**Product**
A door-opening mobile manipulator: a wheeled robot with an arm, a gripper and cameras.

**Who needs it, and why**
- Robotics research groups that teach robots to open ordinary doors.
- They repair the robots themselves. Any arm joint must come out whole for repair, and the gripper must come off whole.
- 40 robots a year.

**Doors**
- Lever handles 0.85 to 1.10 m above the floor, up to 350 mm ahead of the base.
- Up to 25 N at the handle; objects up to 70 mm wide.
- Payload 5 kg at the tool flange, tool included.
- Repeatable to 1 mm at the tool flange.

**Driving**
- At least 1.2 m/s; also sideways, diagonally and turning on the spot.
- Ramps of 1:12 and thresholds of 10 mm. All wheels stay on floors that are 10 mm out of flat.
- Dry, heated buildings.

**Size and mass**
- Base with its leads: at most 950 × 650 mm, whichever way it drives.
- At most 1.6 m high with the arm folded.
- At most 110 kg.
- People steady it by its highest point: it must stand a 50 N push there.

**Power**
- Own 48 V supply: 2.5 hours at 400 W average.
- One person changes the battery from one side with ordinary keys.

**Safety**
- Emergency stops within reach at the rear and beside the arm. Either one stops wheels and arm; the computer stays on.
- Without power, the arm must not drop, the gripper must not let go and the robot must not roll.

**Must fit**
- Tool flange to ISO 9409-1-50-4-M6.
- Colour and depth camera, 90 × 25 × 25 mm, two M3 45 mm apart. It must see handle and gripper together.
- Tracking camera, 108 × 25 × 13 mm, two M3 50 mm apart, looking ahead near deck height.

**Design reasoning**

## What a door asks of the robot

The gripper must hold a lever, turn it and follow the door's arc. That sets three load cases:

- **Payload:** 5 kg × 9.81 = 49 N at the flange.
- **Door:** 25 N at a handle up to 1.10 m high.
- **Ramp:** 87 kg × 9.81 × sin 4.8° = 71 N along the slope.

## Main choices

| Question | Chosen | Rejected | Why |
|---|---|---|---|
| Driving | four driven, steered wheels | two driven wheels and castors | can't move sideways while the gripper holds the handle |
| Arm | six axes | lift with a shorter arm | the base would have to supply the missing motions to 1 mm |
| Gears | strain wave | planetary, 5 arcmin play | 764 mm × 0.00145 = 1.1 mm from one joint |
| Long links | hollow sand castings | milled from solid | a cutter can't hollow a closed link |
| Main camera | on a mast | on the wrist | must see handle and gripper together |
| Battery | slides out at the left | lifts out through the deck | arm and mast stand on the deck |

## Corners that steer under load

Wheels are 200 mm across, on a 494 mm wheelbase and 376 mm track. Each steers ±90°; turning on the spot needs 53°. A turned tyre reaches 288 mm from the centreline, and 293 mm at full bump, so the greatest width is 586 mm.

The ramp asks 71 N × 0.1 m / 4 = 1.8 N m of each hub motor, which gives 8 lasting and 22 peak. Two front wheels meeting a 10 mm threshold need 427 N × 0.484 = 207 N of push. The rear tyres give 427 × 0.6 = 256 N at a friction of 0.6. Steering at standstill takes about 0.8 × 213 N × 0.029 m = 5 N m; the servo gives 14.

On a rigid frame one wheel would lift. Each wheel therefore hangs on a sprung swing arm with 9.6 mm of bump and 8.6 mm of droop. A floor 10 mm out of flat asks 2.5 mm of each wheel. The loaded arm, stretched out over a corner, takes up to 76 N m × √(1/0.75² + 1/0.99²) = 127 N off the opposite wheel, reckoned over twice the track and twice the wheelbase. The 5 kg itself rests on the wheels and gives about 5 N back. At the wheel the spring gives 6 N/mm × (90 / 48)² = 21 N/mm, so the arm asks another 122 / 21 = 5.8 mm. A droop of 4 mm would be half of what that wheel needs.

## Keeping it upright

The 10.5 kg battery lies low and central. With the arm stretched sideways, the tipping moment is under 76 N m. The rest of the robot resists with 74 kg × 9.81 × 0.188 m = 136 N m. A 50 N push at 1.45 m makes 73 N m against 160 with the arm folded. With the arm and 5 kg stretched sideways, 92 kg × 9.81 × 0.188 m − 76 = 94 N m is left to resist it. A track of 364 mm would leave only 88. The robot can lean by (8.6 + 9.6) / 376 = 0.048 on its springs. With its weight about 0.35 m up, that costs 92 kg × 9.81 × 0.35 m × 0.048 = 15 N m.

## An arm of three joint sizes

From the shoulder axis the flange reaches 290 + 351 + 123 = 764 mm. With the gripper level at 1.10 m, the pads can reach about 530 mm ahead of the base.

| Axis | Worst need, N m | Joint lasting / peak | Motor lasting | Gear average / peak | Output screws hold |
|---|---|---|---|---|---|
| J1 waist | 25 N × 0.91 m = 23 | 64 / 100 | 81 | 64 / 107 | 216 |
| J2 shoulder | 76 stretched level | 64 / 100 | 81 | 64 / 107 | 216 |
| J3 elbow | about 40 | 42 / 65 | 42 | 51 / 70 | 140 |
| J4 roll | 49 N × 0.123 m = 6, plus links | 42 / 65 | 42 | 51 / 70 | 140 |
| J5 pitch | 6, plus wrist | 14 / 36 | 29 | 14 / 36 | 77 |
| J6 roll | 25 N × 0.1 m = 2.5 | 14 / 36 | 29 | 14 / 36 | 77 |

At J2 the payload makes 49 N × 0.764 m = 37 N m; the arm's own weight adds an estimated 39. At the farthest handle the flange is only 439 mm out, so J2 needs at most 22 + 39 = 61 N m. Full stretch exceeds the gear's average limit, so it is a pose to pass through.

The output screws hold by friction: for the large joint, 16 × 3 kN × 0.15 × 30 mm. A crossed-roller bearing in each gear carries the link; its moment rating must be confirmed with the supplier. The elbow casting's neck root is the critical section. I estimate about 100 MPa there at J1's peak, against a yield of about 165 MPa for sand-cast A356-T6, so pads back its corners. Its fatigue life has still to be worked out.

Each joint is a complete module with motor, gear, brake, encoder and drive board. J2's brake holds 1.2 × 101 = 121 N m.

## Holding a lever

Two geared cranks and guide links keep the pads parallel over an 85 mm opening. The drive gives 3.3 N m / 2 / 0.055 m = 30 N at each pad. At a friction of 0.5 the two rubber pads hold 30 N, little more than the door needs. The worm gear locks without power.

## Pieces and processes at 40 a year

| Family | Material | Process | What it asks of the shape |
|---|---|---|---|
| Chassis plate, beams | steel S235 | laser, brake, weld | flat blanks, tapped holes |
| Body, deck, tray | aluminium 5052-H32 | laser, brake | constant sheet, bend reliefs |
| Wheel legs, swing arms | steel S355 | laser, brake, ream | one bend at most |
| Rails, risers, mast | aluminium 6063-T6 | sawn extrusion | slots take the fittings |
| Four long links | A356, treated to T6 | sand casting | 3.6 mm walls, draft, core openings |
| Joint housings, foot, column | aluminium 6061-T6 | turning | round seats |
| Yoke, wrist frame, fingers | aluminium 6061-T6 | milling | open to the cutter |
| Motor shafts; gripper gears | C45; 42CrMo4 | turn, grind; hob, harden | shoulders; straight teeth |
| Arm and gripper covers, camera brackets | PA12 | nylon powder printing | bosses built in |

Motors, strain wave gears, brakes, bearings, encoders, battery, wheel drivers, computer and cameras are bought.

## Leads and stops

Power and bus leads run from board to board through the hollow joints. J1 and J4 have a slack turn and a clip beyond the tube, and the tool's leads have one behind J6.

Each stop button has two contacts. One loop feeds the contactor; the other permits wheel torque. The arm's control box watches both, and the computer stays on.

## Building and opening it

Corners, joints and gripper are built on the bench. Corners go into the chassis from below; then come battery bay, electronics, shells, deck and rails. The arm is built from foot to wrist, each lead plugged in before its cover closes. The mast goes on last.

To change the battery, take out two cover screws and two battery screws, then pull. Its plug and socket find each other on pins. A joint comes out whole once the link beyond it is off. Where its lead plugs in inside a casting, the next joint must come out first. Four radial screws and the plug at the tool flange free the gripper.

## Check against the brief

The model that follows has neither the 420 mm track that the push asks for, nor stop buttons at least 0.6 m up, nor the larger joint that a lasting load at full stretch would need; J2 waits for the buyer's answer.

| Target | Verdict |
|---|---|
| 40 a year | processes suit it; not costed |
| 950 × 650 mm | met: 825 × 586 over the turned tyres, and 825 × 630 with a 420 mm track |
| 1.6 m high | met: 1.45 m |
| 110 kg | met by estimate: 87 kg |
| 1.2 m/s, every direction | met: 1.5 m/s |
| Ramp | met: 1.8 N m against 8 lasting at each wheel |
| Floor 10 mm out of flat | met with the arm folded: 2.5 of 8.6 mm; not shown with the loaded arm stretched out over a corner: the opposite wheel needs 5.8 + 2.5 = 8.3 mm of its 8.6 mm of droop, and its spring still presses with 182 − 122 − 2.5 × 21 = about 7 N. That is too close on estimated weights: the arm and the wheel loads must be weighed, and a wider track and more droop worked out from them before release |
| 10 mm threshold | to be tested; relies on tyre grip |
| Handle position | met: about 530 mm ahead against 350 |
| 25 N at the handle | to be tested; relies on pad friction |
| 70 mm object | met: 85 mm |
| 5 kg payload | missed as a lasting load at full stretch: 76 against 64 N m; J3 has only 5% in hand on estimated weights, so all that it carries must be weighed. Question to the buyer: may 5 kg be held lastingly out to 439 mm, enough for every handle, and at full stretch only in passing? If not, J2 needs a larger gear, a stronger drive board (15.7 A against 13.5 lasting) and a heavier joint |
| 1 mm repeatability | to be tested; how far friction in the sprung corners shifts the base has to be worked out first |
| 2.5 h at 400 W | to be tested: 48 V × 24 Ah / 400 W = 2.9 h, which leaves 13% for losses and ageing; if they take more, the battery must be larger |
| Battery change, joint and gripper removal | met: four screws free the 10.5 kg battery at the left, four and a plug the gripper; each joint is one module |
| 50 N push | met with the arm folded; missed with the arm stretched sideways: of the 94 − 73 = 21 N m in hand the lean takes 15, and 6 is too little for the mast's give. The track must grow to 420 mm: 94 kg × 9.81 × 0.21 m − 76 = 118 N m against 73. That needs a body 544 mm wide, whose front corner the gripper meets sooner as the arm swings down beside it, so the arm's place and the body's shape have to be worked out together |
| Stops, holding without power | to be tested as a whole; wheel brakes give 4 × 12 / 0.1 = 480 N against 71. The stop buttons sit only 0.29 m up at the rear and 0.47 m beside the arm; ISO 13850 recommends at least 0.6 m, so both must be mounted higher |
| Tool flange, camera mountings | met: four M6 on 50 mm with a 31.5 mm pilot; pairs of M3 45 and 50 mm apart |
| Camera view | handle lies 21 to 49° below level, camera axis 35°; masking by the arm to be tested |
| Dry buildings | met: the steel pieces made for it are painted, blackened or closed in |

The castings depend on their heat treatment: untreated, their M3 threads would yield under preload. The foundry order must therefore state T6 for all four links.

design.py (build123d, millimetres) builds the pieces and their assembly, and ends with product, the parts list, where each made piece names the folder of its shop programs. Its other words: bodies: what moves as one, the first standing still; joins: how the copies of a body hold; joints: a tree, each at 0 in the pose drawn; flexible: thin and springy; stops: copies that meet at the end of a range; loops: pins that close a linkage; couples: gears, screws, belts and cables; rolls: how it runs on the floor; springs: their two ends; cables: drawn only; order: each copy with the way it comes from, and how far; show: about six seconds of the product at work; along: threaded on before the wire is fixed; yearly: how many are made in a year; spec: the ratings, loads, sizes and flows of such a product; drives: what moves each axis; tools: tool points with their payload. Part 1 of 5:

FILE: design.py
"""Door-opening mobile manipulator: a four-wheel-steered base, a six-axis arm with a linkage gripper, and a camera mast."""

import functools
import math
from collections import defaultdict, namedtuple

from build123d import *


# ---------------------------------------------------------------- the pose as drawn
STEER = 31
ARM_POSE = (-65, -38, -51, 90, 53, 0)  # from the arm's zero: upper arm upright, forearm and tool pointing down
ARM_RANGES = ((-360, 360), (-118, 120), (-225, 11), (-360, 360), (-97, 180), (-360, 360))

# ---------------------------------------------------------------- body of the base
BODY_L, BODY_W, BODY_R, DECK_Z = 738, 500, 62, 338
DECK_T, SHELL_T, SEAM = 3, 2, 0.5  # sheets, and the seam between the two shells
DECK_IN, EDGE_BREAK = 0.5, 0.3  # the deck's rim behind the band; the chamfer on the cut edges of pieces that are too large to tumble
BAND_Z, SKIRT_Z, SKIRT_KNEE_Z = 232, 110, 180
SKIRT_TOP, SKIRT_BOTTOM = 144, 122  # half lengths
LIP, LIP_Z = 24, DECK_Z - DECK_T  # the shell's flanges under the deck
SIDE_LIP, END_LIP = 280, (12, 164)
DECK_SCREWS_X, DECK_SCREW_Y, DECK_SCREW_IN = (-250, 0, 250), 60, 15
SKIRT_LIP, SKIRT_SCREW_X = 110, 102
CHASSIS_Z, CHASSIS_T, CHASSIS_IN = 237, 5, 4
CHASSIS_TOP = CHASSIS_Z + CHASSIS_T
BEAM_L, BEAM_FLANGE, BEAM_T, BEAM_BACK = 630, 36, 3, 133
BEAM_WINDOWS_X, BEAM_WINDOW, WINDOW_R = (-220, -72, 72, 220), (104, 58), 12
TRAY_HALF, TRAY_W, TRAY_T, TRAY_LIP = 112, 492, 2, 22
TRAY_Z = SKIRT_Z + SHELL_T
TRAY_SCREWS = [(sx * 125, y) for sx in (1, -1) for y in (-225, -60, 60, 225)]
BATTERY, BATTERY_FLANGE = (190, 330, 112), (3, 2, 30)  # its front flange: thickness, lower and upper edge
BATTERY_PLAY, GUIDE_W, GUIDE_T, GUIDE_LEAD_IN, GUIDE_SCREWS_Y = 0.5, 12, 12, (2, 15), (-140, 0, 130)  # the battery's guides
GUIDE_THREAD = 12  # in their ends
BACKSTOP, BACKSTOP_T, BACKSTOP_GAP, BACKSTOP_SCREWS = (172, 32, 68), 4, 1.5, [(x, -181) for x in (-60, 0, 60)]  # carries the battery's socket
BATTERY_PLUG_AT, BATTERY_PLUG, BATTERY_SOCKET, SOCKET_PITCH = (45, 28), (32, 16, 18), (44, 22, 26), 60  # x and height; width, height and length
BATTERY_PINS, BATTERY_PIN = [(x, 56) for x in (-70, 70)], (8, 26)  # they find the stop before the plug finds its socket, and hold that end down
DRIVERS, DRIVER, DRIVER_PITCH = [(x, y) for x in (200, -200) for y in (-48, 48)], (110, 68, 34), 122
CONTROLLER_AT, CONTROLLER, CONTROLLER_HOLES = (-50, -190), (90, 64), (80, 54)
PANEL_PLUGS = {kind: (-32, 18 - 9 * k) for k, kind in enumerate(("socket", "stop", "button", "key", "meter"))}
PLUG_PITCH, PANEL_SERIES = {"PH": 2, "XH": 2.5, "VH": 3.96}, {"socket": "XH", "stop": "XH", "button": "PH", "key": "VH", "meter": "XH"}  # JST; each two-pole plug is of another series
CAN_PLUGS, COIL_PLUG = {(sx, sy): (26 + 8 * sx, 12 * sy) for sx in (1, -1) for sy in (1, -1)}, (-10, 26)
CONTACTOR_AT, CONTACTOR_PITCH, FUSE_AT, FUSE_PITCH, RETURN_AT, RETURN_PITCH = (-38, 55), 56, (-42, 205), 76, (42, 55), 68
CONTACTOR, SENSE_FUSE = (44, 40, 50), (11, 34, 12)
BATTERY_WAY, WAY_D = (BATTERY_PLUG_AT[0], -219), 30  # for the leads of the battery's socket
PANEL_Z, PANEL_D, TAG_CORD = 288, 22.5, 64
PANEL_Y = {"socket": 140, "isolator": 98, "stop": 22, "button": -62, "key": -112, "meter": -162}

# ---------------------------------------------------------------- wheel corner: origin on the floor, +y inboard
WHEELBASE, TRACK, WHEEL_D, TYRE_W, RIM_D = 494, 376, 200, 58, 136
AXLE_Z, AXLE_D, AXLE_FLATS, AXLE_END = WHEEL_D / 2, 14, 12, 66  # M14 x 1.5 with two flats
SWING_Y, SWING_T, SWING_RANGE = 35, 12, (-10, 12)  # droop and bump from the standing height
PIVOT, SHOCK_LOW, SHOCK_TOP = (48, 84), (-42, 62), (-42, 182)  # x, z
LEG_Y, LEG_T, LEG_R, LEG_HALF, YOKE_Z, YOKE_R = 49, 8, 15, 60, 214, 36
YOKE_TOP = YOKE_Z + LEG_T
PIVOT_D, BUSH_D, PIVOT_THREAD, PIVOT_HEAD = 20, 25, 12, 30
CLIP_SCREW, CLIP_T, CLIP_R = (10.5, 190), 1.4, 3.2  # the clip on the hub motor's lead
SHOCK_Y, SHOCK_EYE_W, SHOCK_PIN_D, SHOCK_SEAT, SHOCK_STROKE = 74, 14, 10, 20, (-15.4, 19.2)
SHOCK_L = SHOCK_TOP[1] - SHOCK_LOW[1]
SPRING_D, SPRING_WIRE, SPRING_FREE = 27, 3, 96.2  # as fitted it carries the 182 N that rest on a wheel, and keeps 5 N at full droop
SPRING_L = SHOCK_L - 2 * SHOCK_SEAT
SPINDLE_D, SPINDLE_BORE, SPINDLE_FLANGE, SPINDLE_PCD, SPINDLE_NOSE, SPINDLE_FLATS, SPINDLE_SLOT = 25, 12, 66, 50, 20, 18, 8
STEER_BEARING, STEER_BEARINGS_Z = (25, 47, 12), (235, 259)  # 6005
STEER_HOUSING_D, STEER_FLANGE, STEER_FLANGE_T, STEER_FLANGE_PCD, SERVO_PCD = 64, 86, 7, 75, 56
SERVO_Z, SERVO_H, LOCKNUT_D, LOCKNUT_H, KEY_HOLE_Z = 282, 36, 38, 9, 276.5
SERVO_HUB_Z, FLATS_RUN_ON = 6, 1.5  # the flats go on past the servo's hub, so that only its case locates the servo
STOP_R, STOP_PIN_ANGLE, STOP_ANGLE = 52, 150, 103  # the steering's end stops

# ---------------------------------------------------------------- deck fittings and mast
SLOT, SLOT_LIP, SLOT_ROOM, SLOT_DEPTH = 8.2, 2.2, 16.5, 9  # aluminium profile, slot 8
RAIL_W, RAIL_H, RAIL_L, RAIL_Y, RAIL_X = 30, 15, 672, 115, 8
RAIL_TOP, RAIL_SCREWS_X = DECK_Z + RAIL_H, (-300, -110, 110, 300)
POST, POST_X, POST_Y, POST_L, POST_THREAD = 45, -212, 152, 1007, 18
SHOE_T, SHOE_X, SHOE_NOSE, SHOE_Y, SHOE_SCREWS_X = 10, (-266, -172), -128, (84, 178), (-255, -181)
POST_Z = RAIL_TOP + SHOE_T
MAST_TOP = POST_Z + POST_L
OUTRIGGER_X, OUTRIGGER_L, CROSSBAR_X = -132, 160, -160
CROSSBAR_L = 2 * POST_Y - POST
POST_SLOT, CROSSBAR_THREAD = 14, 22  # an M8 through each outrigger draws the crossbar's end against it
SPARE_NUTS_Z, SPARE_NUT_X = (1288, 785, 1180), -195  # sprung slot nuts that wait in the posts and in the right outrigger
GUSSET_W, FLANGE_T = 40, 4
GUSSET, FOOT_GUSSET, CROSS_GUSSET = (45, 25, 45, 25), (60, 42, 60, 42), (70, 45, 30, 19)  # each leg, and its screw from the corner
CAMERA_TILT, CAMERA_AT, CAMERA_PITCH = 35, (14, 22), 45  # depth camera: two M3, 45 apart
CAMERA_FOOT, CAMERA_SCREW_Y = 124, 52
WIDE_WASHER = (6.4, 18, 1.6)  # under each screw that bears on nylon
BOX_X, BOX, BOX_SCREW_X = -82, (140, 258, 72), 79
COMPUTER_AT, COMPUTER, COMPUTER_PITCH = (0, 66), (108, 117, 52), 120
SUPPLY_AT, SUPPLY, SUPPLY_PITCH = (0, -24), (74, 64, 22), 86
CONVERTER_AT, CONVERTER, CONVERTER_PITCH = (16, -58), (74, 74, 32), 86
TERMINALS_AT, TERMINALS, TERMINALS_PITCH = (-54, -58), (50, 22, 18), 62
ARM_X, RISER, RISER_L, RISER_DX = 135, 30, 320, 62
PLATE, PLATE_T = (2 * RISER_DX + RISER, RISER_L), 12
PLATE_Z = RAIL_TOP + RISER
ARM_Z = PLATE_Z + PLATE_T
STOP_BOX_AT, STOP_BOX, STOP_BOX_PITCH = (6, -118), (68, 68, 48), 80
STOP_LEAD = (-STOP_BOX[0] / 2, 0, 26)
TRACKER_PITCH, TRACKER_SCREW_Y = 50, 66  # tracking camera: two M3, 50 apart

# ---------------------------------------------------------------- arm: distances between the axes
SHOULDER_H, UPPER_X, UPPER_Z, FORE_X, FORE_Z, WRIST_X, WRIST_Z = 267, 53.5, 284.5, 77.5, 342.5, 76, 97
WAIST_FACE, SHOULDER_FACE, ELBOW_FACE, ROLL_FACE, PITCH_FACE, TOOL_T = 155, 88, 55.5, 183, 5, 18  # the six output faces
FOOT_D, FOOT_T, FOOT_PCD, COLUMN_D, FOOT_SOCKETS_Z = 126, 9, 110, 92, (28, 53)
FOOT_SOCKETS_D = (16, 12)  # M16 x 1 for the supply and M12 x 1 for the bus, so that their plugs can't be swapped
WALL, COVER_FLOOR, BOSS_D = 2, 3, 10  # the shells' walls and screw bosses
CAST_WALL, CAST_RING, DRAFT = 3.6, 8, 1.5  # the cast links' walls, and the flanges that take a joint module

# ---------------------------------------------------------------- joint modules: z = 0 is the output face
RATIO = 101  # 200 and 202 teeth, the rigid ring is the output
GEAR_FRONT, CASE_FLANGE, END_TURNS, ENCODER_EAR, STANDOFF_H, CASE_THREAD = -4, 4, 2.5, 1.5, 12, 7
FRONT_BEARING, REAR_BEARING, TUBE_BEARING = (15, 21, 4), (20, 27, 4), (10, 15, 4)  # 6702 and 6704 on the motor shaft, 6700 between it and the cable tube
FRONT_BEARING_Z, PRELOAD_H, WAVE_Z, WAVE_CAM = -8, 1.2, (-19, -9), 6  # the front bearing floats on a wave spring
RETAINER_D, RETAINER_T, RETAINER_PCD, RETAINER_EAR, RETAINER_PINCH = 30, 2, 35, 9, 0.2  # the rear one is clamped: it stands proud by the pinch
SHAFT_RING, RING_GROOVE = (19.2, 22, 0.6), 0.7  # behind its inner ring
NOSE_D, SEAL, ROTOR_BORE, HUB_FLATS, TARGET_BORE, SHAFT_BORE, TUBE_D, TUBE_BORE, SPIGOT_D, SPIGOT_H = 17, (24, 30, 4), 23, 18, 18, 12, 11, 8, 20, 6
MOTOR_TARGET, READ_HEAD, OUTPUT_TARGET = (30, 0.5, 5), (32, 5.5, 7.5), (22, 8, 12.5)  # the encoder: diameters, and from where to where behind the brake
BOARD_D, BOARD_BORE, BOARD_T, BOARD_PCD, LEAD_R = 54, 14, 1.6, 42, 18.6
MOTOR_PADS, BRAKE_PLUG, ENCODER_PLUG = 150, 66, 0  # angles on the board
POWER_IN, BUS_IN, POWER_PITCH = (1.5, -15.5), (16, -1), 5  # on the board: the mouths of its two sockets, which face +x
POWER_OUT, BUS_OUT, TOOL_LEAD, WIRE_PITCH = (16, 8), (16.5, 12.2), (14.5, 16.2), 5.4  # and where the leads to the next joint, or to the tool, are soldered
HEAT_PADS = (113, 187, 300)  # angles on the board at which its underside is bare
SCREW_FLOOR, DOWEL, DOWEL_PLAY = 6, (3, 12), 0.05
DOWEL_GRIP = 0.02  # a hole that alone keeps its dowel in is reamed so much under size
CASE_KEEPER, FLANGE_KEEPER_HEAD = 20, 2  # two screws keep the gear in its housing, and two sunk ones the flange on the gear, with no link on them
BUNDLE_D, LEAD_CLIP = 5, (8, 0.8, 3.3)  # the leads in their sleeve; their P-clip: from its screw to its loop, its strip, and the loop's radius
TOOL_PAIR_D, INLINE_PLUG_L, CLIP_POST_H = 1.6, 20, 10  # the tool socket's two pairs, and their plug over the last board


class Size(namedtuple("Size", "name gear_size band gear length race spline out_pcd out_screws case_pcd screws case_screw body stator stack air brake brake_t holds o_ring")):
    """The gears are the long, high-torque hat type; the levels follow from the lengths of gear, motor and brake."""
    back = property(lambda s: GEAR_FRONT - s.length)
    seat = property(lambda s: s.back - CASE_FLANGE)
    core = property(lambda s: (s.back - 6 - s.stack, s.back - 6))
    floor = property(lambda s: s.core[0] - END_TURNS - 1)
    rear_bearing = property(lambda s: s.floor - 1.5 - REAR_BEARING[2])
    end = property(lambda s: s.rear_bearing - RETAINER_T - 0.5)
    flats = property(lambda s: s.rear_bearing - 2)
    brake_back = property(lambda s: s.end - s.brake_t)
    tube_bearing = property(lambda s: s.brake_back - MOTOR_TARGET[1])
    board = property(lambda s: s.brake_back - ENCODER_EAR - STANDOFF_H)


LARGE = Size("Large", 20, 94, 90, 29, 69, 51, 60, 16, 81, 12, 35, 73, 68, 14, 46, 66, 12, 1.2, 62)
MEDIUM = Size("Medium", 17, 84, 80, 26.5, 59, 43, 52, 12, 71, 8, 30, 64, 60, 11, 37, 58, 10, 0.65, 54)
SMALL = Size("Small", 14, 73, 70, 23.5, 49, 36, 43, 8, 62, 6, 30, 55, 50, 11, 31, 50, 9, 0.25, 45)

# ---------------------------------------------------------------- links
POT_D, POT_BORE, POT_TOP, POT_PCD, POT_SCREWS = 86, 68, -64, 77, (15, 165, -15, -165, -65, -115)
YOKE_FOOT_T, YOKE_RING_D, YOKE_RING_T, CRADLE, CRADLE_Y, CRADLE_TOP = 8, 88, 36, 25, (-15, 37), -30
YOKE_BLEND, YOKE_ROOT, CRADLE_EDGE = 6.5, 5, 3  # radii: along the cradle's sides, at both ends of the ring's root, and on the cradle's top edges
YOKE_RIM_TOP = -45.5  # the foot's rim runs so high up the cradle's corners, to clear the shells
SHOULDER_BOSSES, YOKE_WAY, YOKE_CLIP = [(-6, -44.5), (16, -44.5)], (0, -23), (8, -46)
KNEE_Z, KNEE_D, SIDE_T, SIDE_EDGE, KNEE_PCD, KNEE_WAY, KNEE_FLANGE, KNEE_GRIP = 113, 84, 22, 8, 62, 50, 10, 16
UPPER_L, UPPER_TILT = math.hypot(UPPER_X, UPPER_Z - KNEE_Z), math.degrees(math.atan2(UPPER_X, UPPER_Z - KNEE_Z))
HUB_TOP, HUB_EDGE, HUB_OPENING, CAP_BOSSES = 78, 10, {LARGE: 70, MEDIUM: 62}, [(0, 17), (0, -17)]
ROOT_PAD_R, ROOT_CORNERS, ROOT_EDGE = 20, (30, -62), 6  # inside the elbow: a pad behind each corner of the neck's root, their angles round the hub, and the floor's round edge
ROLL_CUP, ROLL_SCREWS, ROLL_SCREW_Z, ROLL_CLIP = (63, 75, 14), (20, 65, 115, 160, 205, 250, 290, 335), 9, 180  # its screws stand unevenly, so that it fits one way
COLLAR_D, COLLAR_WAY, WRIST_D, STUB_END = 82, 70, 78, -86.5
STUB_CROWN = 2  # draft on the end of the forearm's stub
WRIST_PAD_D, BRIDGE_Y, BRIDGE_Z, SLEEVE_D, SLEEVE_FLAT, WRIST_BOSSES = 60, (PITCH_FACE, 21), (-28, -4), 70, 33, (-41, -12)
TOOL_D, TOOL_PCD, TOOL_PILOT = 74, 50, 31.5  # ISO 9409-1-50-4-M6
TOOL_SOCKET_Z, SOCKET_FACE, SOCKET_THREAD, TOOL_PLUG_TURN = -8, (12, 1), (8, 1, 6), 35  # a spot face and M8 x 1 for the socket; its plug points back and aside

# ---------------------------------------------------------------- gripper: z along the tool, y the way the fingers open
ADAPTER_D, ADAPTER_T, ADAPTER_SCREWS, ADAPTER_SCREW_Z = 66, 9, [22.5 + 90 * k for k in range(4)], 5.5
MOUNT_D, MOUNT_T, TONGUE, TONGUE_TOP, TONGUE_SCREWS, TONGUE_DOWELS = 72, 12, 19, 30, [(-15, 21), (15, 21)], [(-25, 21), (25, 21)]
CHEEK_T, CRANK_AT, GUIDE_AT, PINION_Y = 4, (35, 59), (20, 74), 10
LINK_L, LINK_W, LINK_ANGLE, GRIP_ANGLE, DOWEL_R = 55, 10, 40, 47.5, 10
GEAR_MODULE, CRANK_TEETH, PINION_TEETH, GEAR_W, PIN_D, CLIP_D = 1, 30, 20, 8, 4, 3.2
FORK, FORK_W = 19, GEAR_W + 0.4
OPENING, PAD, FINGER_W, FINGER_TIP = 85, (20, 36, 2), 22, 164
GRIP_BOARD_Z, GRIP_BOSSES, MOTOR_T, MAGNET_X = 47, [(36, 34), (-38, 75.5)], 16, (-21.5, -19)
PINION_BUSH, PINION_SQUARE, MAGNET_D, GEAR_PIN = (12, 14), 6, 10, (3, 26)
GRIP_STOPS, STOP_SLOT_W = (LINK_ANGLE - GRIP_ANGLE - 4, LINK_ANGLE - 0.5), 4  # the slots that stop the cranks
GRIP_IN = (8, -12)  # on the gripper's board: the mouth of the tool lead's terminals, which face +x
GRIP_BODY, GRIP_FRONT, GRIP_LEAD, MOTOR_WAY, MOTOR_WAY_D = (74, 108), 84, (-29, -33), (8, 43), 10
GRIP_BACK, GLAND_BOSS = MOUNT_T + 0.2, (14, 6)
GRIP_GLAND, STOP_GLAND = (8, 11, 9, 13, 4), (12, 15, 8, 22, 5)  # thread, across flats, thread's length, height and lead

# ---------------------------------------------------------------- standard parts
PITCH = {3: 0.5, 4: 0.7, 5: 0.8, 6: 1, 8: 1.25, 10: 1.5, 12: 1.75}
TAP_DRILL = {3: 2.5, 4: 3.3, 5: 4.2, 6: 5, 8: 6.8, 10: 8.5, 12: 10.2}
CLEAR = {3: 3.4, 4: 4.5, 5: 5.5, 6: 6.6, 8: 9, 10: 11}
COUNTERBORE = {3: 6.5, 4: 8, 5: 10, 6: 11, 8: 15}
CAP_HEAD = {3: (5.5, 2.5), 4: (7, 3), 5: (8.5, 4), 6: (10, 5), 8: (13, 6)}  # across, key
BUTTON_HEAD = {3: (5.7, 1.65, 2), 4: (7.6, 2.2, 2.5), 5: (9.5, 2.75, 3), 6: (10.5, 3.3, 4)}  # across, height, key
CLINCH = {3: (4.2, 6.3, 1.5), 4: (5.4, 7.9, 2)}  # hole, across, height
X, Y, Z = Vector(1, 0, 0), Vector(0, 1, 0), Vector(0, 0, 1)


# ================================================================ modelling helpers
def polar(r, angle):
    return r * math.cos(math.radians(angle)), r * math.sin(math.radians(angle))


def circle_of(d, count, first=0):
    return [polar(d / 2, first + k * 360 / count) for k in range(count)]


def facing(at, way, x=None):
    """A place at a point, with its z axis along way."""
    way = Vector(way)
    return Plane(at, x or (Y if abs(way.normalized().X) > 0.9 else X - way * (way.X / way.dot(way))), way).location


def spot(frame, at=(0, 0, 0)):
    return (frame * Pos(at)).position


def across_y(y):
    """A sketch plane at y with the coordinates (x, z); it extrudes toward -y."""
    return Plane.XZ.offset(-y)


def broken(profile):
    """A turned profile of (r, z) or (r, z, chamfer) as plain corners."""
    points = []
    for before, corner, after in zip([profile[-1], *profile], profile, [*profile[1:], profile[0]]):
        here = Vector(corner[:2])
        ends = [here + (Vector(p[:2]) - here).normalized() * corner[2] for p in (before, after)] if len(corner) > 2 else [here]
        points += [(round(p.X, 4), round(p.Y, 4)) for p in ends]
    return points


def outline(corners):
    """A face through (x, y) or (x, y, radius) corners."""
    edges, ends = [], []
    for before, corner, after in zip([corners[-1], *corners], corners, [*corners[1:], corners[0]]):
        here, radius = Vector(corner[:2]), corner[2] if len(corner) > 2 else 0
        a, b = ((Vector(p[:2]) - here).normalized() for p in (before, after))
        half = math.radians(a.get_angle(b)) / 2
        ends.append((here + a * (radius / math.tan(half)), here + b * (radius / math.tan(half)), here + (a + b).normalized() * (radius / math.sin(half) - radius)) if radius else (here, here, None))
    for (start, end, middle), following in zip(ends, [*ends[1:], ends[0]]):
        if middle is not None:
            edges.append(Edge.make_three_point_arc(start, middle, end))
        if (following[0] - end).length > 1e-6:
            edges.append(Edge.make_line(end, following[0]))
    face = Face(Wire(edges))
    return face if face.normal_at().Z > 0 else -face


def belt(wheels):
    """The face inside a belt that runs anticlockwise round (x, y, radius) wheels; a negative radius presses it inward."""
    runs = []
    for (x0, y0, r0), (x1, y1, r1) in zip(wheels, [*wheels[1:], wheels[0]]):
        out = math.degrees(math.atan2(y1 - y0, x1 - x0) - math.acos((r0 - r1) / math.hypot(x1 - x0, y1 - y0)))
        runs.append((Vector(x0, y0) + Vector(polar(r0, out)), Vector(x1, y1) + Vector(polar(r1, out)), out))
    edges = []
    for (x, y, r), arriving, leaving in zip(wheels, [runs[-1], *runs], runs):
        wrap = (leaving[2] - arriving[2]) % 360 - 360 * (r < 0)
        if r:
            edges.append(Edge.make_three_point_arc(arriving[1], Vector(x, y) + Vector(polar(r, arriving[2] + wrap / 2)), leaving[0]))
        edges.append(Edge.make_line(*leaving[:2]))
    return Face(Wire(edges))


def oblong(x0, x1, y0, y1, r=0):
    return outline([(x0, y0, r), (x1, y0, r), (x1, y1, r), (x0, y1, r)])


def disc(d, x=0, y=0):
    return Face(Wire.make_circle(d / 2, Plane((x, y, 0))))


def block(x0, x1, y0, y1, z0, z1):
    return Solid.make_box(x1 - x0, y1 - y0, z1 - z0, Plane((x0, y0, z0)))


def spun(face):
    """A face drawn in (r, z), turned about z."""
    return Solid.revolve(Plane.XZ * face, 360, Axis.Z)


def turn(profile, place=Location(), mode=Mode.ADD):
    """Revolves a profile of (r, z) or (r, z, chamfer)."""
    add(spun(outline(broken(profile))).moved(place), mode=mode)


def ring(inner, outer, z0, z1, edge=0):
    """The profile of a plain ring between two diameters."""
    return [(d / 2, z, edge) if edge and d else (d / 2, z) for d, z in ((inner, z0), (outer, z0), (outer, z1), (inner, z1))]


def pad(face, start, end, plane=Plane.XY, mode=Mode.ADD):
    """Extrudes a face between two heights over a plane."""
    extrude(plane.offset(start) * face, end - start, dir=plane.z_dir, mode=mode)


def pad_y(face, y0, y1, mode=Mode.ADD):
    """Extrudes a face drawn in (x, z) from y0 to y1."""
    pad(face, -y1, -y0, Plane.XZ, mode)


def sink(points, way, profile):
    """Sinks a hole of (r, depth) corners at each point, along way."""
    tool = spun(outline([(0, 0), *profile, *([(0, profile[-1][1])] if profile[-1][0] else [])]))
    add([tool.moved(facing(p, way)) for p in points], mode=Mode.SUBTRACT)


def drill(points, way, d, depth):
    sink(points, way, [(d / 2, 0), (d / 2, depth)])


def counterbore(points, way, size, head, depth):
    sink(points, way, [(COUNTERBORE[size] / 2, 0), (COUNTERBORE[size] / 2, head), (CLEAR[size] / 2, head), (CLEAR[size] / 2, depth)])


def countersink(points, way, size, depth):
    r = 1.12 * size + 0.02
    sink(points, way, [(r, 0), (CLEAR[size] / 2, r - CLEAR[size] / 2), (CLEAR[size] / 2, depth)])


def tap_blind(points, way, size, depth):
    """A blind thread, with the core hole three pitches deeper."""
    core, floor = TAP_DRILL[size] / 2, depth + 3 * PITCH[size]
    sink(points, way, [(size / 2, 0), (size / 2, depth), (core, depth), (core, floor), (0, floor + core * math.tan(math.radians(20)))])


def cut_rims(sheet):
    """The edges along which the two skins of a bent sheet end."""
    beside = defaultdict(list)
    for face in sheet.faces():
        for edge in face.edges():
            beside[edge].append(face)
    smooth = {edge for edge, faces in beside.items() if faces[0].normal_at(edge @ 0.5).get_angle(faces[-1].normal_at(edge @ 0.5)) < 1}
    skins = {face for edge in smooth if edge.length > LIP for face in beside[edge]}
    return [edge for edge, faces in beside.items() if edge not in smooth and skins.intersection(faces)]


def sawn_ends(bar, axis):
    faces = bar.faces().sort_by(axis)
    return faces[0].edges() + faces[-1].edges()


def at_z(points, z):
    return [(x, y, z) for x, y in points]


def at_y(points, y):
    return [(x, y, z) for x, z in points]


def at_x(points, x):
    return [(x, y, z) for y, z in points]


def resampled(rows, count):
    """Rows at even steps, on curves that pass through the given ones and never overshoot them."""
    steps = [(math.dist(a[:2], b[:2]) + math.dist(a[2:4], b[2:4])) / 2 for a, b in zip(rows, rows[1:])]
    rates = [[(v - u) / h for u, v in zip(a, b)] for a, b, h in zip(rows, rows[1:], steps)]
    slopes = [rates[0], *([2 * p * q / (p + q) if p * q > 0 else 0 for p, q in zip(a, b)] for a, b in zip(rates, rates[1:])), rates[-1]]
    out = []
    for i in range(count):
        s, k = i * sum(steps) / (count - 1), 0
        while k < len(steps) - 1 and s > steps[k]:
            s, k = s - steps[k], k + 1
        t, h = s / steps[k], steps[k]
        out.append([(1 + 2 * t) * (1 - t) ** 2 * a + t * (1 - t) ** 2 * h * p + t * t * (3 - 2 * t) * b + t * t * (t - 1) * h * q for a, b, p, q in zip(rows[k], rows[k + 1], slopes[k], slopes[k + 1])])
    return out


def section_points(row, parted):
    """24 points round a limb's section, from the second edge on."""
    p, q = Vector(row[:2]), Vector(row[2:4])
    along, points = (q - p).normalized(), []
    for i in range(24):
        c, s = polar(1, 15 * i)
        r = (abs(c) ** row[6] + abs(s) ** row[6]) ** (-1 / row[6])
        rise = (row[4] + parted * math.copysign(1, s) * row[5]) * r * s
        points.append((p + q) / 2 + (q - p) * (r * c / 2) - along * (parted * c * abs(rise) * math.tan(math.radians(DRAFT))) + Z * (rise + row[5] * (not parted)))
    return points


def inside(sections, k, wall):
    """The points of section k, moved in so far that the wall has that thickness square to the skin."""
    here, before, after = sections[k], sections[max(k - 1, 0)], sections[min(k + 1, len(sections) - 1)]
    square, points = (here[0] - here[12]).cross(Z).normalized(), []
    for i in range(24):
        out, move = (here[(i + 1) % 24] - here[i - 1]).cross(square).normalized(), after[i] - before[i]
        points.append(here[i] - out * wall * min(math.hypot(1, move.dot(out) / max(abs(move.dot(square)), 0.5)), 2.2))
    return points


def quarter(points, first):
    tangent = lambda i: (points[(i + 1) % 24] - points[(i - 1) % 24]) * (2 / 3) - (points[(i + 2) % 24] - points[(i - 2) % 24]) / 12
    return Edge.make_spline((points * 2)[first:first + 7], [tangent(first), tangent(first + 6)], parameters=list(range(7)), scale=False)


def flow(rows, plane, count, wall=0, side=0, parted=False):
    """A smooth limb through sections that stand square on a plane. A row is the section's two edges in that plane (u0, v0, u1, v1),
    its half width, how far its middle lies off the plane, and its fullness (2 an ellipse, 4 nearly square).
    With wall: the room inside. With side (1 or -1) too: the half shell of that wall on that side of the plane.
    parted: it is widest in the plane, and has draft from there."""
    sections, wires = [section_points(row, parted) for row in resampled(rows, count)], []
    for k in range(count):
        inner, outer = ([plane.from_local_coords(p + Z * (0.1 * side)) for p in inside(sections, k, w)] for w in (wall, 0))
        first = 0 if side > 0 else 12
        if side:
            rims = [Edge.make_line(outer[i % 24], inner[i % 24]) for i in (first, first + 12)]
            wires.append(Wire([quarter(outer, first), quarter(outer, first + 6), rims[1], quarter(inner, first + 6), quarter(inner, first), rims[0]]))
        else:
            wires.append(Wire([quarter(inner, i) for i in (0, 6, 12, 18)]))
    return Solid.make_loft(wires)


def barrel(d, z0, z1, r, crown=0):
    """A round body from z0, with its end at z1 rounded."""
    return spun(outline([(0, z0), (d / 2, z0), (d / 2, z1, r), (0, z1 + crown)]))


def radially(angles, r, z):
    """Places on a round face about z, and the way out of it at each."""
    return [(Vector(*polar(r, angle), z), Vector(polar(1, angle))) for angle in angles]


def bosses(points, way, within):
    """Screw bosses that stand on a link's frame and end in the wall of its shell."""
    return [(Solid.make_cylinder(BOSS_D / 2, 70, Plane(facing(p, way))) & within).solids().sort_by_distance(p)[0] for p in points]


def boss_holes(points, way):
    sink(points, way, [(CLEAR[3] / 2, 0), (CLEAR[3] / 2, COVER_FLOOR), (COUNTERBORE[3] / 2, COVER_FLOOR), (COUNTERBORE[3] / 2, 70)])


# ================================================================ standard parts
def hexagon(across_flats):
    return outline(circle_of(across_flats / math.cos(math.pi / 6), 6))


def shank(size, length):
    return [(0, -length), (0.38 * size, -length), (size / 2, 0.12 * size - length)]


def make_cap_screw(size, length):
    head, key = CAP_HEAD[size]
    with BuildPart() as screw:
        turn([*shank(size, length), (size / 2, 0), (head / 2, 0), (head / 2, size, size / 10), (0, size)])
        pad(hexagon(key), 0.45 * size, size, mode=Mode.SUBTRACT)
    return screw.part


def make_button_screw(size, length):
    head, height, key = BUTTON_HEAD[size]
    with BuildPart() as screw:
        turn([*shank(size, length), (size / 2, 0), (head / 2, 0), (head / 2, 0.15 * height), (0.45 * head, 0.4 * height), (0.65 * key, height), (0, height)])
        pad(hexagon(key), 0.4 * height, height, mode=Mode.SUBTRACT)
    return screw.part


def make_countersunk_screw(size, length):
    with BuildPart() as screw:
        turn([*shank(size, length), (size / 2, -0.62 * size), (1.12 * size, 0), (0, 0)])
        pad(hexagon(BUTTON_HEAD[size][2]), -0.44 * size, 0, mode=Mode.SUBTRACT)
    return screw.part


def make_set_screw(size, length):
    with BuildPart() as screw:
        turn([*shank(size, length), (size / 2, 0, size / 12), (0, 0)])
        pad(hexagon(size / 2), -length / 2, 0, mode=Mode.SUBTRACT)
    return screw.part


def make_nut(size, across_flats, height, collar=0):
    with BuildPart() as nut:
        pad(hexagon(across_flats), 0, height)
        if collar:
            turn(ring(size, across_flats - 1, height, height + collar))
        drill([(0, 0, 0)], Z, size, height)
    return nut.part


def make_ring(inner, outer, z0, z1, edge=0):
    with BuildPart() as part:
        turn(ring(inner, outer, z0, z1, edge))
    return part.part


def make_dowel(d, length):
    with BuildPart() as pin:
        turn([(0, 0), (d / 2, 0, d / 10), (d / 2, length, d / 10), (0, length)])
    return pin.part


def make_bearing(bearing, outer, balls=0):
    bore, outside, width = bearing
    middle, gap = bore + 0.32 * (outside - bore), 0.05 * outer
    with BuildPart() as part:
        turn(ring(middle + 0.1, outside, 0, width, 0.3) if outer else ring(bore, middle, 0, width, 0.3))
        if balls:
            turn(ring(bore + 1, middle + 2 * (balls + gap), 0.35 * width - gap, 0.65 * width + gap), mode=Mode.SUBTRACT if outer else Mode.ADD)
    return part.part


def make_o_ring(bore, cord=1.5):
    with BuildPart() as seal:
        Torus((bore + cord) / 2, cord / 2)
    return seal.part


def make_e_clip():
    """DIN 6799, 3.2."""
    with BuildPart() as clip:
        turn(ring(CLIP_D, 7, 0, 0.6))
        pad(outline([(0, 0), (4, -3.3), (4, 3.3)]), 0, 0.6, mode=Mode.SUBTRACT)
    return clip.part


def make_cable_clip(reach, t, r, width, bore, size):
    """A P-clip for a lead that runs along z; it lies on y = 0."""
    with BuildPart() as clip:
        pad(oblong(0.5, reach + width / 2, 0, t), -width / 2, width / 2)
        pad(disc(2 * r, 0, r), -width / 2, width / 2)
        drill([(0, r, -width / 2)], Z, bore, width)
        drill([(reach, 0, 0)], Y, CLEAR[size], t)
    return clip.part


def make_clinch_nut(size):
    hole, across, height = CLINCH[size]
    with BuildPart() as nut:
        turn([(size / 2, -0.9), (hole / 2, -0.9), (hole / 2, 0), (across / 2, 0), (across / 2, height), (size / 2, height)])
    return nut.part


def make_standoff(height, stud):
    """A hexagon M3 standoff with a stud below."""
    with BuildPart() as standoff:
        pad(hexagon(5), 0, height)
        turn([*shank(3, stud), (1.5, 0), (0, 0)])
        drill([(0, 0, height)], -Z, 3, 7)
    return standoff.part


def make_slot_nut(sprung=False):
    """M6 for slot 8; z = 0 is the profile's face, and the slot runs along x. A sprung one has a leaf that bears on the slot's floor."""
    half = [(3.9, -0.7), (3.9, -SLOT_LIP), (7.5, -SLOT_LIP), (7.5, -4.4), (5.5, -6.6)]
    leaf = [(-8, -6.2), (-6, -POST_SLOT - 0.04), (-4, -POST_SLOT - 0.04)]
    with BuildPart() as nut:
        pad(outline(half + [(-y, z) for y, z in half[::-1]]), -9, 9, Plane.YZ)
        drill([(0, 0, 0)], -Z, 6, 7)
        if sprung:
            pad_y(outline(leaf + [(x + 0.5, z + 0.5) for x, z in leaf[::-1]]), -3, 3)
    return nut.part


# ================================================================ joint modules, in three sizes
def output_holes(size):
    return circle_of(size.out_pcd, size.out_screws, 180 / size.out_screws)


def case_holes(size):
    return circle_of(size.case_pcd, size.screws)


def output_dowel(size):
    return size.out_pcd / 2, 0


def case_dowel(size):
    return polar(size.case_pcd / 2, 180 / size.screws)


def case_keepers(size):
    return circle_of(size.case_pcd, 2, (size.screws // 4 + 0.5) * 360 / size.screws)


def flange_keepers(size):
    return circle_of(size.out_pcd, 2, 90)


BOARD_HOLES, LEAD_AT = circle_of(BOARD_PCD, 3, 90), polar(LEAD_R + 1, 180 - MOTOR_PADS)  # the board lies face down
O_RING_GROOVE, END_PLATE_RIM = (2.1, 1.15), 2
RETAINER_HOLES, RETAINER_PLAY = circle_of(RETAINER_PCD, 3), 0.5


def housing_profile(size):
    """The bright ring round the gear, the flange, the stator's seat, and the rear bearing's seat, which opens backward."""
    body, bearing, stator, recess = size.body / 2 - 0.02, REAR_BEARING[1] / 2, size.stator / 2, RETAINER_D / 2 + RETAINER_PLAY
    mouth, shoulder = size.rear_bearing + RETAINER_PINCH, size.rear_bearing + REAR_BEARING[2]
    return [(size.gear / 2, -1, 0.5), (size.band / 2, -1, 0.4), (size.band / 2, size.seat, 0.4), (body, size.seat), (body, size.end, 0.6), (recess, size.end), (recess, mouth), (bearing, mouth, 0.3),
            (bearing, shoulder), (bearing - 1, shoulder), (bearing - 1, size.floor, 0.3), (stator - 2, size.floor), (stator - 2, size.core[0]), (stator, size.core[0]),
            (stator, size.back - END_PLATE_RIM, 0.3), (stator + 1, size.back - END_PLATE_RIM), (stator + 1, size.back, 0.3), (size.gear / 2, size.back)]


def retainer_ears(play=0):
    return [belt([(x / 2, y / 2, RETAINER_EAR / 2 + play), (x, y, RETAINER_EAR / 2 + play)]) for x, y in RETAINER_HOLES]


def make_joint_housing(size):
    with BuildPart() as housing:
        turn(housing_profile(size))
        for ear in retainer_ears(RETAINER_PLAY):
            pad(ear, size.end, size.rear_bearing + RETAINER_PINCH, mode=Mode.SUBTRACT)
        drill(at_z(RETAINER_HOLES, size.floor), -Z, 3, size.floor - size.end)
        drill(at_z(case_holes(size), size.back), -Z, CLEAR[3], CASE_FLANGE)
        drill(at_z(case_keepers(size), size.back), -Z, 3, CASE_FLANGE)
        drill(at_z([case_dowel(size)], size.back), -Z, DOWEL[0] - DOWEL_GRIP, CASE_FLANGE)
        drill(at_z(BOARD_HOLES, size.end), Z, 3, size.floor - size.end)  # M3, for brake, encoder and board
        drill(at_z([LEAD_AT], size.end), Z, 6, size.floor - size.end)  # the motor's wires
    return housing.part


def retainer_outline():
    return blended(1, disc(RETAINER_D), *retainer_ears())


def make_bearing_retainer():
    """Clamps the rear bearing's outer ring; z = 0 is its back."""
    with BuildPart() as retainer:
        pad(retainer_outline(), 0, RETAINER_T)
        drill([(0, 0, 0)], Z, REAR_BEARING[1] - 2, RETAINER_T)
        countersink(at_z(RETAINER_HOLES, 0), Z, 3, RETAINER_T)
    return retainer.part


def make_shaft_ring():
    bore, outside, t = SHAFT_RING
    with BuildPart() as snap_ring:
        turn(ring(bore, outside, -t, 0))
        add(block(0, outside, -1, 1, -t, 0), mode=Mode.SUBTRACT)
    return snap_ring.part


def make_wave_spring():
    """Four waves; it is drawn 0.1 into the bearing's outer ring and into the flange."""
    strip, low, high = 0.2, -0.1, PRELOAD_H - 0.1
    half = [(1.5, high), (5.5, low), (8, low), (9.2, high), (11, high)]
    under = [(-x, z) for x, z in half[::-1]] + half
    with BuildPart() as spring:
        pad_y(outline(under + [(x, z + strip) for x, z in under[::-1]]), -11, 11)
        turn(ring(FRONT_BEARING[1] - 3.5, FRONT_BEARING[1] - 0.2, -1, 2), mode=Mode.INTERSECT)
    return spring.part


def end_plate_profile(size):
    rim, seal, top, under = size.stator / 2 + 0.98, SEAL[1] / 2, size.back + SEAL[2] - 2, size.back - 3
    return [(seal, top, 0.3), (seal + 1.5, top, 0.3), (seal + 1.5, size.back), (rim, size.back, 0.3), (rim, size.back - END_PLATE_RIM, 0.3), (rim - 1.5, size.back - END_PLATE_RIM), (rim - 1.5, under, 0.3),
            (seal - 1.5, under), (seal - 1.5, top - SEAL[2]), (seal, top - SEAL[2])]


def make_end_plate(size):
    """Keeps the gear's grease out of the motor: it carries the shaft seal and the O-ring."""
    with BuildPart() as plate:
        turn(end_plate_profile(size))
        turn(ring(*(size.o_ring + 1.5 + side * O_RING_GROOVE[0] for side in (-1, 1)), size.back - O_RING_GROOVE[1], size.back), mode=Mode.SUBTRACT)
    return plate.part


SPRING_FLOOR = FRONT_BEARING_Z + FRONT_BEARING[2] + PRELOAD_H
# The ground seats' radii: k5 in the bearings, r6 in the wave generator and in the flange, g6 in the output's target.
FRONT_SEAT, REAR_SEAT, TUBE_JOURNAL = (bearing[0] / 2 + 0.004 for bearing in (FRONT_BEARING, REAR_BEARING, TUBE_BEARING))
NOSE_SEAT, NOSE_PILOT, TAIL = NOSE_D / 2 + 0.014, NOSE_D / 2 - 0.015, REAR_BEARING[0] / 2 - 0.02
TUBE_END_D = TUBE_BEARING[0]
TUBE_SEAT, TARGET_SEAT = TUBE_END_D / 2 + 0.012, TUBE_END_D / 2 - 0.015


def output_flange_profile(size):
    """It is centred in the gear's rigid ring and carries the motor shaft's front bearing, so the wave generator runs true to that ring."""
    spigot, pilot, bearing, rim = SPIGOT_D / 2 - 0.02, size.spline / 2 - 0.01, FRONT_BEARING[1] / 2, size.race / 2 + 1.5
    return [(TUBE_END_D / 2, SPIGOT_H), (spigot, SPIGOT_H, 0.5), (spigot, 0), (rim, 0, 0.3), (rim, GEAR_FRONT, 0.3), (pilot, GEAR_FRONT), (pilot, FRONT_BEARING_Z + 0.3, 0.4),
            (bearing, FRONT_BEARING_Z + 0.3, 0.4), (bearing, SPRING_FLOOR), (TUBE_END_D / 2, SPRING_FLOOR, 0.2)]


def make_output_flange(size):
    with BuildPart() as flange:
        turn(output_flange_profile(size))
        drill(at_z(output_holes(size), 0), -Z, CLEAR[3], -GEAR_FRONT)
        counterbore(at_z(flange_keepers(size), 0), -Z, 3, FLANGE_KEEPER_HEAD, -GEAR_FRONT)
        drill(at_z([output_dowel(size)], 0), -Z, DOWEL[0] - DOWEL_GRIP, -GEAR_FRONT)
    return flange.part


def tube_profile(size):
    """It is pressed right through the output flange, up to its shoulder; its far end runs in a bearing, close to the encoder's target."""
    end, shoulder = size.brake_back - OUTPUT_TARGET[2] + 1, size.tube_bearing + TUBE_BEARING[2]
    return [(TUBE_BORE / 2, end), (TARGET_SEAT, end, 0.3), (TARGET_SEAT, size.tube_bearing), (TUBE_JOURNAL, size.tube_bearing), (TUBE_JOURNAL, shoulder), (TUBE_D / 2, shoulder),
            (TUBE_D / 2, SPRING_FLOOR), (TUBE_SEAT, SPRING_FLOOR), (TUBE_SEAT, SPIGOT_H, 0.3), (TUBE_BORE / 2, SPIGOT_H)]


def shaft_profile(size):
    """Front journal, wave generator, seal, rotor, rear journal, brake hub and encoder target: each has its shoulder.
    The wave generator is pressed only under its hub, so that its cam doesn't swell. The tube's bearing floats in the tail."""
    front, hub, collar, rear = FRONT_BEARING_Z + FRONT_BEARING[2], WAVE_Z[1] - WAVE_CAM, size.core[1] + 1, size.rear_bearing + REAR_BEARING[2]
    groove, target, end, room = size.rear_bearing - RING_GROOVE, size.brake_back - MOTOR_TARGET[1], size.brake_back - MOTOR_TARGET[2], size.tube_bearing + TUBE_BEARING[2] + 1
    rotor, seat = ROTOR_BORE / 2 - 0.02, TARGET_BORE / 2 - 0.02
    return [(SHAFT_BORE / 2, front, 0.3), (FRONT_SEAT, front, 0.3), (FRONT_SEAT, FRONT_BEARING_Z), (NOSE_PILOT, FRONT_BEARING_Z, 0.3), (NOSE_PILOT, hub), (NOSE_SEAT, hub), (NOSE_SEAT, WAVE_Z[0]),
            (SEAL[0] / 2, WAVE_Z[0], 0.4), (SEAL[0] / 2, collar + 1.5), (13, collar + 1.5), (13, collar), (rotor, collar), (rotor, rear, 0.5), (REAR_SEAT, rear), (REAR_SEAT, size.rear_bearing),
            (SHAFT_RING[0] / 2, size.rear_bearing), (SHAFT_RING[0] / 2, groove), (TAIL, groove), (TAIL, target, 0.4), (seat, target), (seat, end, 0.3),
            (TUBE_BEARING[1] / 2, end, 0.3), (TUBE_BEARING[1] / 2, room), (SHAFT_BORE / 2, room, 0.3)]


def make_motor_shaft(size):
    with BuildPart() as shaft:
        turn(shaft_profile(size))
        for side in (1, -1):
            add(block(*sorted((side * HUB_FLATS / 2, side * 20)), -10, 10, size.board, size.flats), mode=Mode.SUBTRACT)  # the brake's hub is driven by these flats
    return shaft.part


def make_turned(profile):
    with BuildPart() as part:
        turn(profile)
    return part.part


def make_cable_bush(hole, length):
    """Pressed into a hole below z = 0."""
    r = hole / 2
    return make_turned([(r - 0.7, -length), (r + 0.02, -length, 0.3), (r + 0.02, 0), (r + 1.5, 0), (r + 1.5, 1, 0.3), (r - 0.7, 1, 0.6)])

def make_lead_grip(hole, lead, length):
    """A split bush that is pressed into a hole below z = 0 and pinches the lead, so that neither twist nor pull reaches the solder."""
    r = hole / 2
    return make_turned([(lead / 2, -length, 0.6), (r + 0.02, -length, 0.3), (r + 0.02, 0), (r + 1, 0), (r + 1, 1, 0.3), (lead / 2, 1, 0.8)])


def make_inline_plug():
    """Plug and socket together, along z; the plug passes the tool socket's hole and the cable tube."""
    r, end = BUNDLE_D / 2, INLINE_PLUG_L / 2
    return make_turned([(0, -end), (r - 0.5, -end), (r, 3 - end), (r, end - 3), (r - 0.5, end), (0, end)])


def keeper_head(size):
    return size.seat + 0.3 + CASE_KEEPER


def case_head(size):
    return size.seat - CASE_THREAD + size.case_screw


def make_flexspline(size):
    """The gear's fixed part: the crossed-roller bearing's outer ring, with the hat of the flexspline."""
    inner, cup_r, back = size.race / 2 + 0.2, size.spline / 2 - 0.1, size.back
    with BuildPart() as gear:
        turn([(inner, -5), (size.gear / 2 - 0.02, -5, 0.4), (size.gear / 2 - 0.02, back, 0.5), (cup_r + 3, back), (cup_r + 3, back + 0.6), (cup_r - 0.6, back + 0.6), (cup_r - 0.6, WAVE_Z[1]), (cup_r, WAVE_Z[1]),
              (cup_r, back + 1.2), (inner, back + 1.2)])
        counterbore(at_z(case_holes(size), -5), -Z, 3, -5 - case_head(size), size.length)
        counterbore(at_z(case_keepers(size), -5), -Z, 3, -5 - keeper_head(size), size.length)
        drill(at_z([case_dowel(size)], back), Z, DOWEL[0] + DOWEL_PLAY, 5)
    return gear.part


def make_circular_spline(size):
    """The gear's output: the rigid ring, in one with the bearing's inner ring."""
    with BuildPart() as gear:
        turn(ring(size.spline, size.race, size.back + 3, GEAR_FRONT, 0.3))
        drill(at_z(output_holes(size) + flange_keepers(size), GEAR_FRONT), -Z, 3, 9)
        drill(at_z([output_dowel(size)], GEAR_FRONT), -Z, DOWEL[0] + DOWEL_PLAY, 5)
    return gear.part


def make_wave_generator(size):
    r, hub, (back, front) = size.spline / 2 - 0.8, SEAL[0] / 2, WAVE_Z
    cam = front - WAVE_CAM
    return make_turned([(NOSE_D / 2, front), (r, front, 0.3), (r, cam, 0.3), (r - 3, cam), (r - 3, cam + 2), (hub, cam + 2), (hub, back), (NOSE_D / 2, back, 0.3)])


def make_stator(size):
    back = size.core[0] - END_TURNS
    with BuildPart() as stator:
        turn(ring(size.air, size.stator - 0.04, *size.core, 0.3))
        with BuildSketch(Plane.XY.offset(back)), PolarLocations((size.air + size.stator) / 4 - 1, 18):
            Rectangle((size.stator - size.air) / 2 - 4, size.air / 7)
        extrude(amount=size.stack + 2 * END_TURNS)  # the coils' end turns
        turn(ring(33, size.stator - 8, back, back + 1))  # the ring that joins them to the wires
    return stator.part


def make_rotor(size):
    return make_ring(ROTOR_BORE, size.air - 1, size.core[0] - 1, size.core[1] + 1, 0.3)


def make_brake(size):
    z, r = size.end, size.brake / 2
    with BuildPart() as brake:
        turn([(12.5, z), (r, z, 0.3), (r, size.brake_back, 0.3), (12.5, size.brake_back), (12.5, z - 4.5), (15.5, z - 4.5), (15.5, z - 2), (12.5, z - 2)])
        pad(Rot(0, 0, 180 - MOTOR_PADS) * oblong(16.2, 23.2 + 10 * (size is SMALL), -3.5, 3.5, 1), size.brake_back, z, mode=Mode.SUBTRACT)
        drill(at_z(BOARD_HOLES, size.brake_back), Z, CLEAR[3], size.brake_t)
    return brake.part


def make_brake_disc(size):
    """The disc floats on a hub, which lies between the ends of the shaft's flats and the encoder's target."""
    with BuildPart() as hub:
        turn(ring(0, 23.5, size.brake_back - MOTOR_TARGET[1] + 0.2, size.flats))
        turn(ring(0, 30, size.end - 4.2, size.end - 2.3))
        pad((disc(REAR_BEARING[0] + 0.04) & oblong(-HUB_FLATS / 2 - 0.03, HUB_FLATS / 2 + 0.03, -20, 20)).face(), size.board, 0, mode=Mode.SUBTRACT)
    return hub.part


# The encoder's pieces; z = 0 is the brake's back. The two targets lie on opposite faces of the read head.
MOTOR_SET, OUTPUT_SET = (TARGET_BORE / 2 - 0.02, -sum(MOTOR_TARGET[1:]) / 2), (TARGET_SEAT, -OUTPUT_TARGET[1] - 1.9)  # where the tips of their set screws bear


def make_motor_target():
    d, near, far = MOTOR_TARGET
    with BuildPart() as target:
        turn(ring(TARGET_BORE, d, -far, -near, 0.2))
        drill([(0, 0, MOTOR_SET[1])], X, 3, d / 2)
    return target.part


def make_output_target():
    """Its lip stops on the cable tube's end, and is rounded for the lead."""
    d, near, far = OUTPUT_TARGET
    with BuildPart() as target:
        turn([(TUBE_END_D / 2, -near, 0.2), (d / 2, -near, 0.2), (d / 2, -far, 0.2), (TUBE_BORE / 2 - 0.5, -far, 0.4), (TUBE_BORE / 2 - 0.5, 1 - far, 0.4), (TUBE_END_D / 2, 1 - far)])
        drill([(0, 0, OUTPUT_SET[1])], X, 3, d / 2)
    return target.part


def make_read_head():
    d, near, far = READ_HEAD
    with BuildPart() as head:
        turn(ring(TUBE_D + 1, d, -far, -near))
        for x, y in BOARD_HOLES:
            toward = Rot(0, 0, math.degrees(math.atan2(y, x)))
            pad(toward * oblong(15.5, 17.4, -3.5, 3.5), -far, 0)
            pad(toward * oblong(16, 24.5, -3.5, 3.5), -ENCODER_EAR, 0)
        drill(at_z(BOARD_HOLES, 0), -Z, CLEAR[3], ENCODER_EAR)
    return head.part


def make_heat_pad():
    """Takes the drive board's heat through the brake's body to the housing; drawn as squeezed."""
    with BuildPart() as gap_pad:
        pad(oblong(18.7, 24.5, -3.5, 3.5), -ENCODER_EAR - STANDOFF_H, 0)
    return gap_pad.part


def bridge(across, along):
    """A place on the board, across and along the radius on which the motor's wires and their transistors stand."""
    return tuple(a + b for a, b in zip(polar(along, MOTOR_PADS), polar(across, MOTOR_PADS + 90)))


def make_drive_board():
    wires = [*(bridge(k * WIRE_PITCH, LEAD_R) for k in (-1, 0, 1)), *((POWER_OUT[0] + k * WIRE_PITCH / 2, POWER_OUT[1]) for k in (-1, 1))]
    with BuildPart() as board:
        turn(ring(BOARD_BORE, BOARD_D, 0, BOARD_T))
        drill(at_z(wires, 0), Z, 1.75, BOARD_T)
        drill(at_z(BOARD_HOLES, 0), Z, 3.2, BOARD_T)
    return board.part


# ================================================================ the arm's frames
FOOT_H = WAIST_FACE + LARGE.seat
FOOT_SCREWS, FOOT_FLAT, FOOT_FLAT_Z = circle_of(FOOT_PCD, 5), 1.5 - COLUMN_D / 2, (FOOT_SOCKETS_Z[0] - 11, FOOT_SOCKETS_Z[1] + 11)
FOOT = [(42, 0, 0.5), (FOOT_D / 2, 0, 0.5), (FOOT_D / 2, FOOT_T, 1.5), (COLUMN_D / 2 + 3, FOOT_T), (COLUMN_D / 2, FOOT_T + 6), (COLUMN_D / 2, FOOT_H, 0.4),
        (LARGE.body / 2, FOOT_H, 0.6), (LARGE.body / 2, FOOT_H - 14), (42, FOOT_H - 14)]


def make_foot():
    """126 across, five M5 on a circle of 110."""
    with BuildPart() as foot:
        turn(FOOT)
        add(block(-60, FOOT_FLAT, -30, 30, *FOOT_FLAT_Z), mode=Mode.SUBTRACT)
        for z, d in zip(FOOT_SOCKETS_Z, FOOT_SOCKETS_D):
            drill([(FOOT_FLAT, 0, z)], X, d, 5)
        drill(at_z(FOOT_SCREWS, 0), Z, CLEAR[5], FOOT_T)
        case_fixings(LARGE, WAIST_IN)
    return foot.part


POT_FOOT, POT_HOLES, POT_DOWEL = WAIST_FACE - SHOULDER_H, [polar(POT_PCD / 2, a) for a in POT_SCREWS], (0, POT_PCD / 2)
POT = [(SPIGOT_D / 2, POT_FOOT, 0.5), (POT_BORE / 2 + 2.5, POT_FOOT, 0.5), (POT_BORE / 2 + 2.5, POT_TOP - 20), (POT_D / 2, POT_TOP - 14), (POT_D / 2, POT_TOP, 0.5),
       (POT_BORE / 2, POT_TOP, 0.5), (POT_BORE / 2, POT_FOOT + SCREW_FLOOR), (SPIGOT_D / 2, POT_FOOT + SCREW_FLOOR, 0.5)]


def make_waist_column():
    with BuildPart() as column:
        turn(POT)
        drill(at_z(output_holes(LARGE), POT_FOOT), Z, CLEAR[3], SCREW_FLOOR)
        drill(at_z([output_dowel(LARGE)], POT_FOOT), Z, DOWEL[0] + DOWEL_PLAY, SCREW_FLOOR)
        tap_blind(at_z(POT_HOLES, POT_TOP), -Z, 4, 9)
        drill(at_z([POT_DOWEL], POT_TOP), -Z, DOWEL[0], DOWEL[1] - 4)
    return column.part


def on_seat(size, place, points):
    return [spot(place, (x, y, size.seat)) for x, y in points]


def case_fixings(size, place, through=0):
    """The threads and the dowel's hole for a joint module: blind, or through a flange so thick; place is the module's."""
    way, screws = place.position - spot(place, Z), on_seat(size, place, case_holes(size))
    drill(screws, way, 3, through) if through else tap_blind(screws, way, 3, 9)
    drill(on_seat(size, place, [case_dowel(size)]), way, DOWEL[0] + DOWEL_PLAY, through or 5)


def seat(size, place, depth, through=False):
    """The bore that takes a joint module, and its fixings."""
    sink(on_seat(size, place, [(0, 0)]), place.position - spot(place, Z), [(size.body / 2 + 0.5, 0), (size.body / 2, 0.5), (size.body / 2, depth)])
    case_fixings(size, place, depth * through)


def output_pad(size, place, thickness):
    """The pilot bore, the screw holes and the dowel's hole by which a link sits on a joint's output."""
    way, points = spot(place, Z) - place.position, [spot(place, p) for p in output_holes(size)]
    sink([place.position], way, [(SPIGOT_D / 2 + 0.5, 0), (SPIGOT_D / 2, 0.5), (SPIGOT_D / 2, thickness)])
    drill(points, way, CLEAR[3], thickness)
    drill([spot(place, output_dowel(size))], way, DOWEL[0] + DOWEL_PLAY, thickness)
    if thickness > SCREW_FLOOR:
        drill([p + way * SCREW_FLOOR for p in points], way, COUNTERBORE[3], thickness - SCREW_FLOOR)


def blended(radius, *faces):
    """Faces joined, with that radius in each inside corner where their outlines cross."""
    with BuildSketch() as sketch:
        add(list(faces))
        fillet([v for v in sketch.vertices() if sum(min(e.distance_to(v) for e in f.edges()) < 1e-4 for f in faces) > 1 and all(v.distance_to(w) > 1e-4 for f in faces for w in f.vertices())], radius)
    return sketch.face()


# Each module's place in the link that carries it, with its sockets toward the lead, and in the link that it turns.
WAIST_IN, WAIST_OUT = Pos(0, 0, WAIST_FACE), Pos(0, 0, POT_FOOT)
SHOULDER_IN = SHOULDER_OUT = facing((0, SHOULDER_FACE, 0), Y, Z)
ELBOW_IN, ELBOW_OUT = facing((0, ELBOW_FACE, UPPER_L), Y, Z), facing((0, ELBOW_FACE, 0), Y)
ROLL_IN, ROLL_OUT = facing((FORE_X, 0, ROLL_FACE - FORE_Z), -Z, -X), facing((0, 0, ROLL_FACE), -Z)
PITCH_IN, PITCH_OUT = facing((0, PITCH_FACE, 0), Y, -Z), facing((0, PITCH_FACE, 0), Y, -X)
TOOL_IN, TOOL_OUT = facing((WRIST_X, 0, TOOL_T - WRIST_Z), -Z), Pos(0, 0, -TOOL_T)
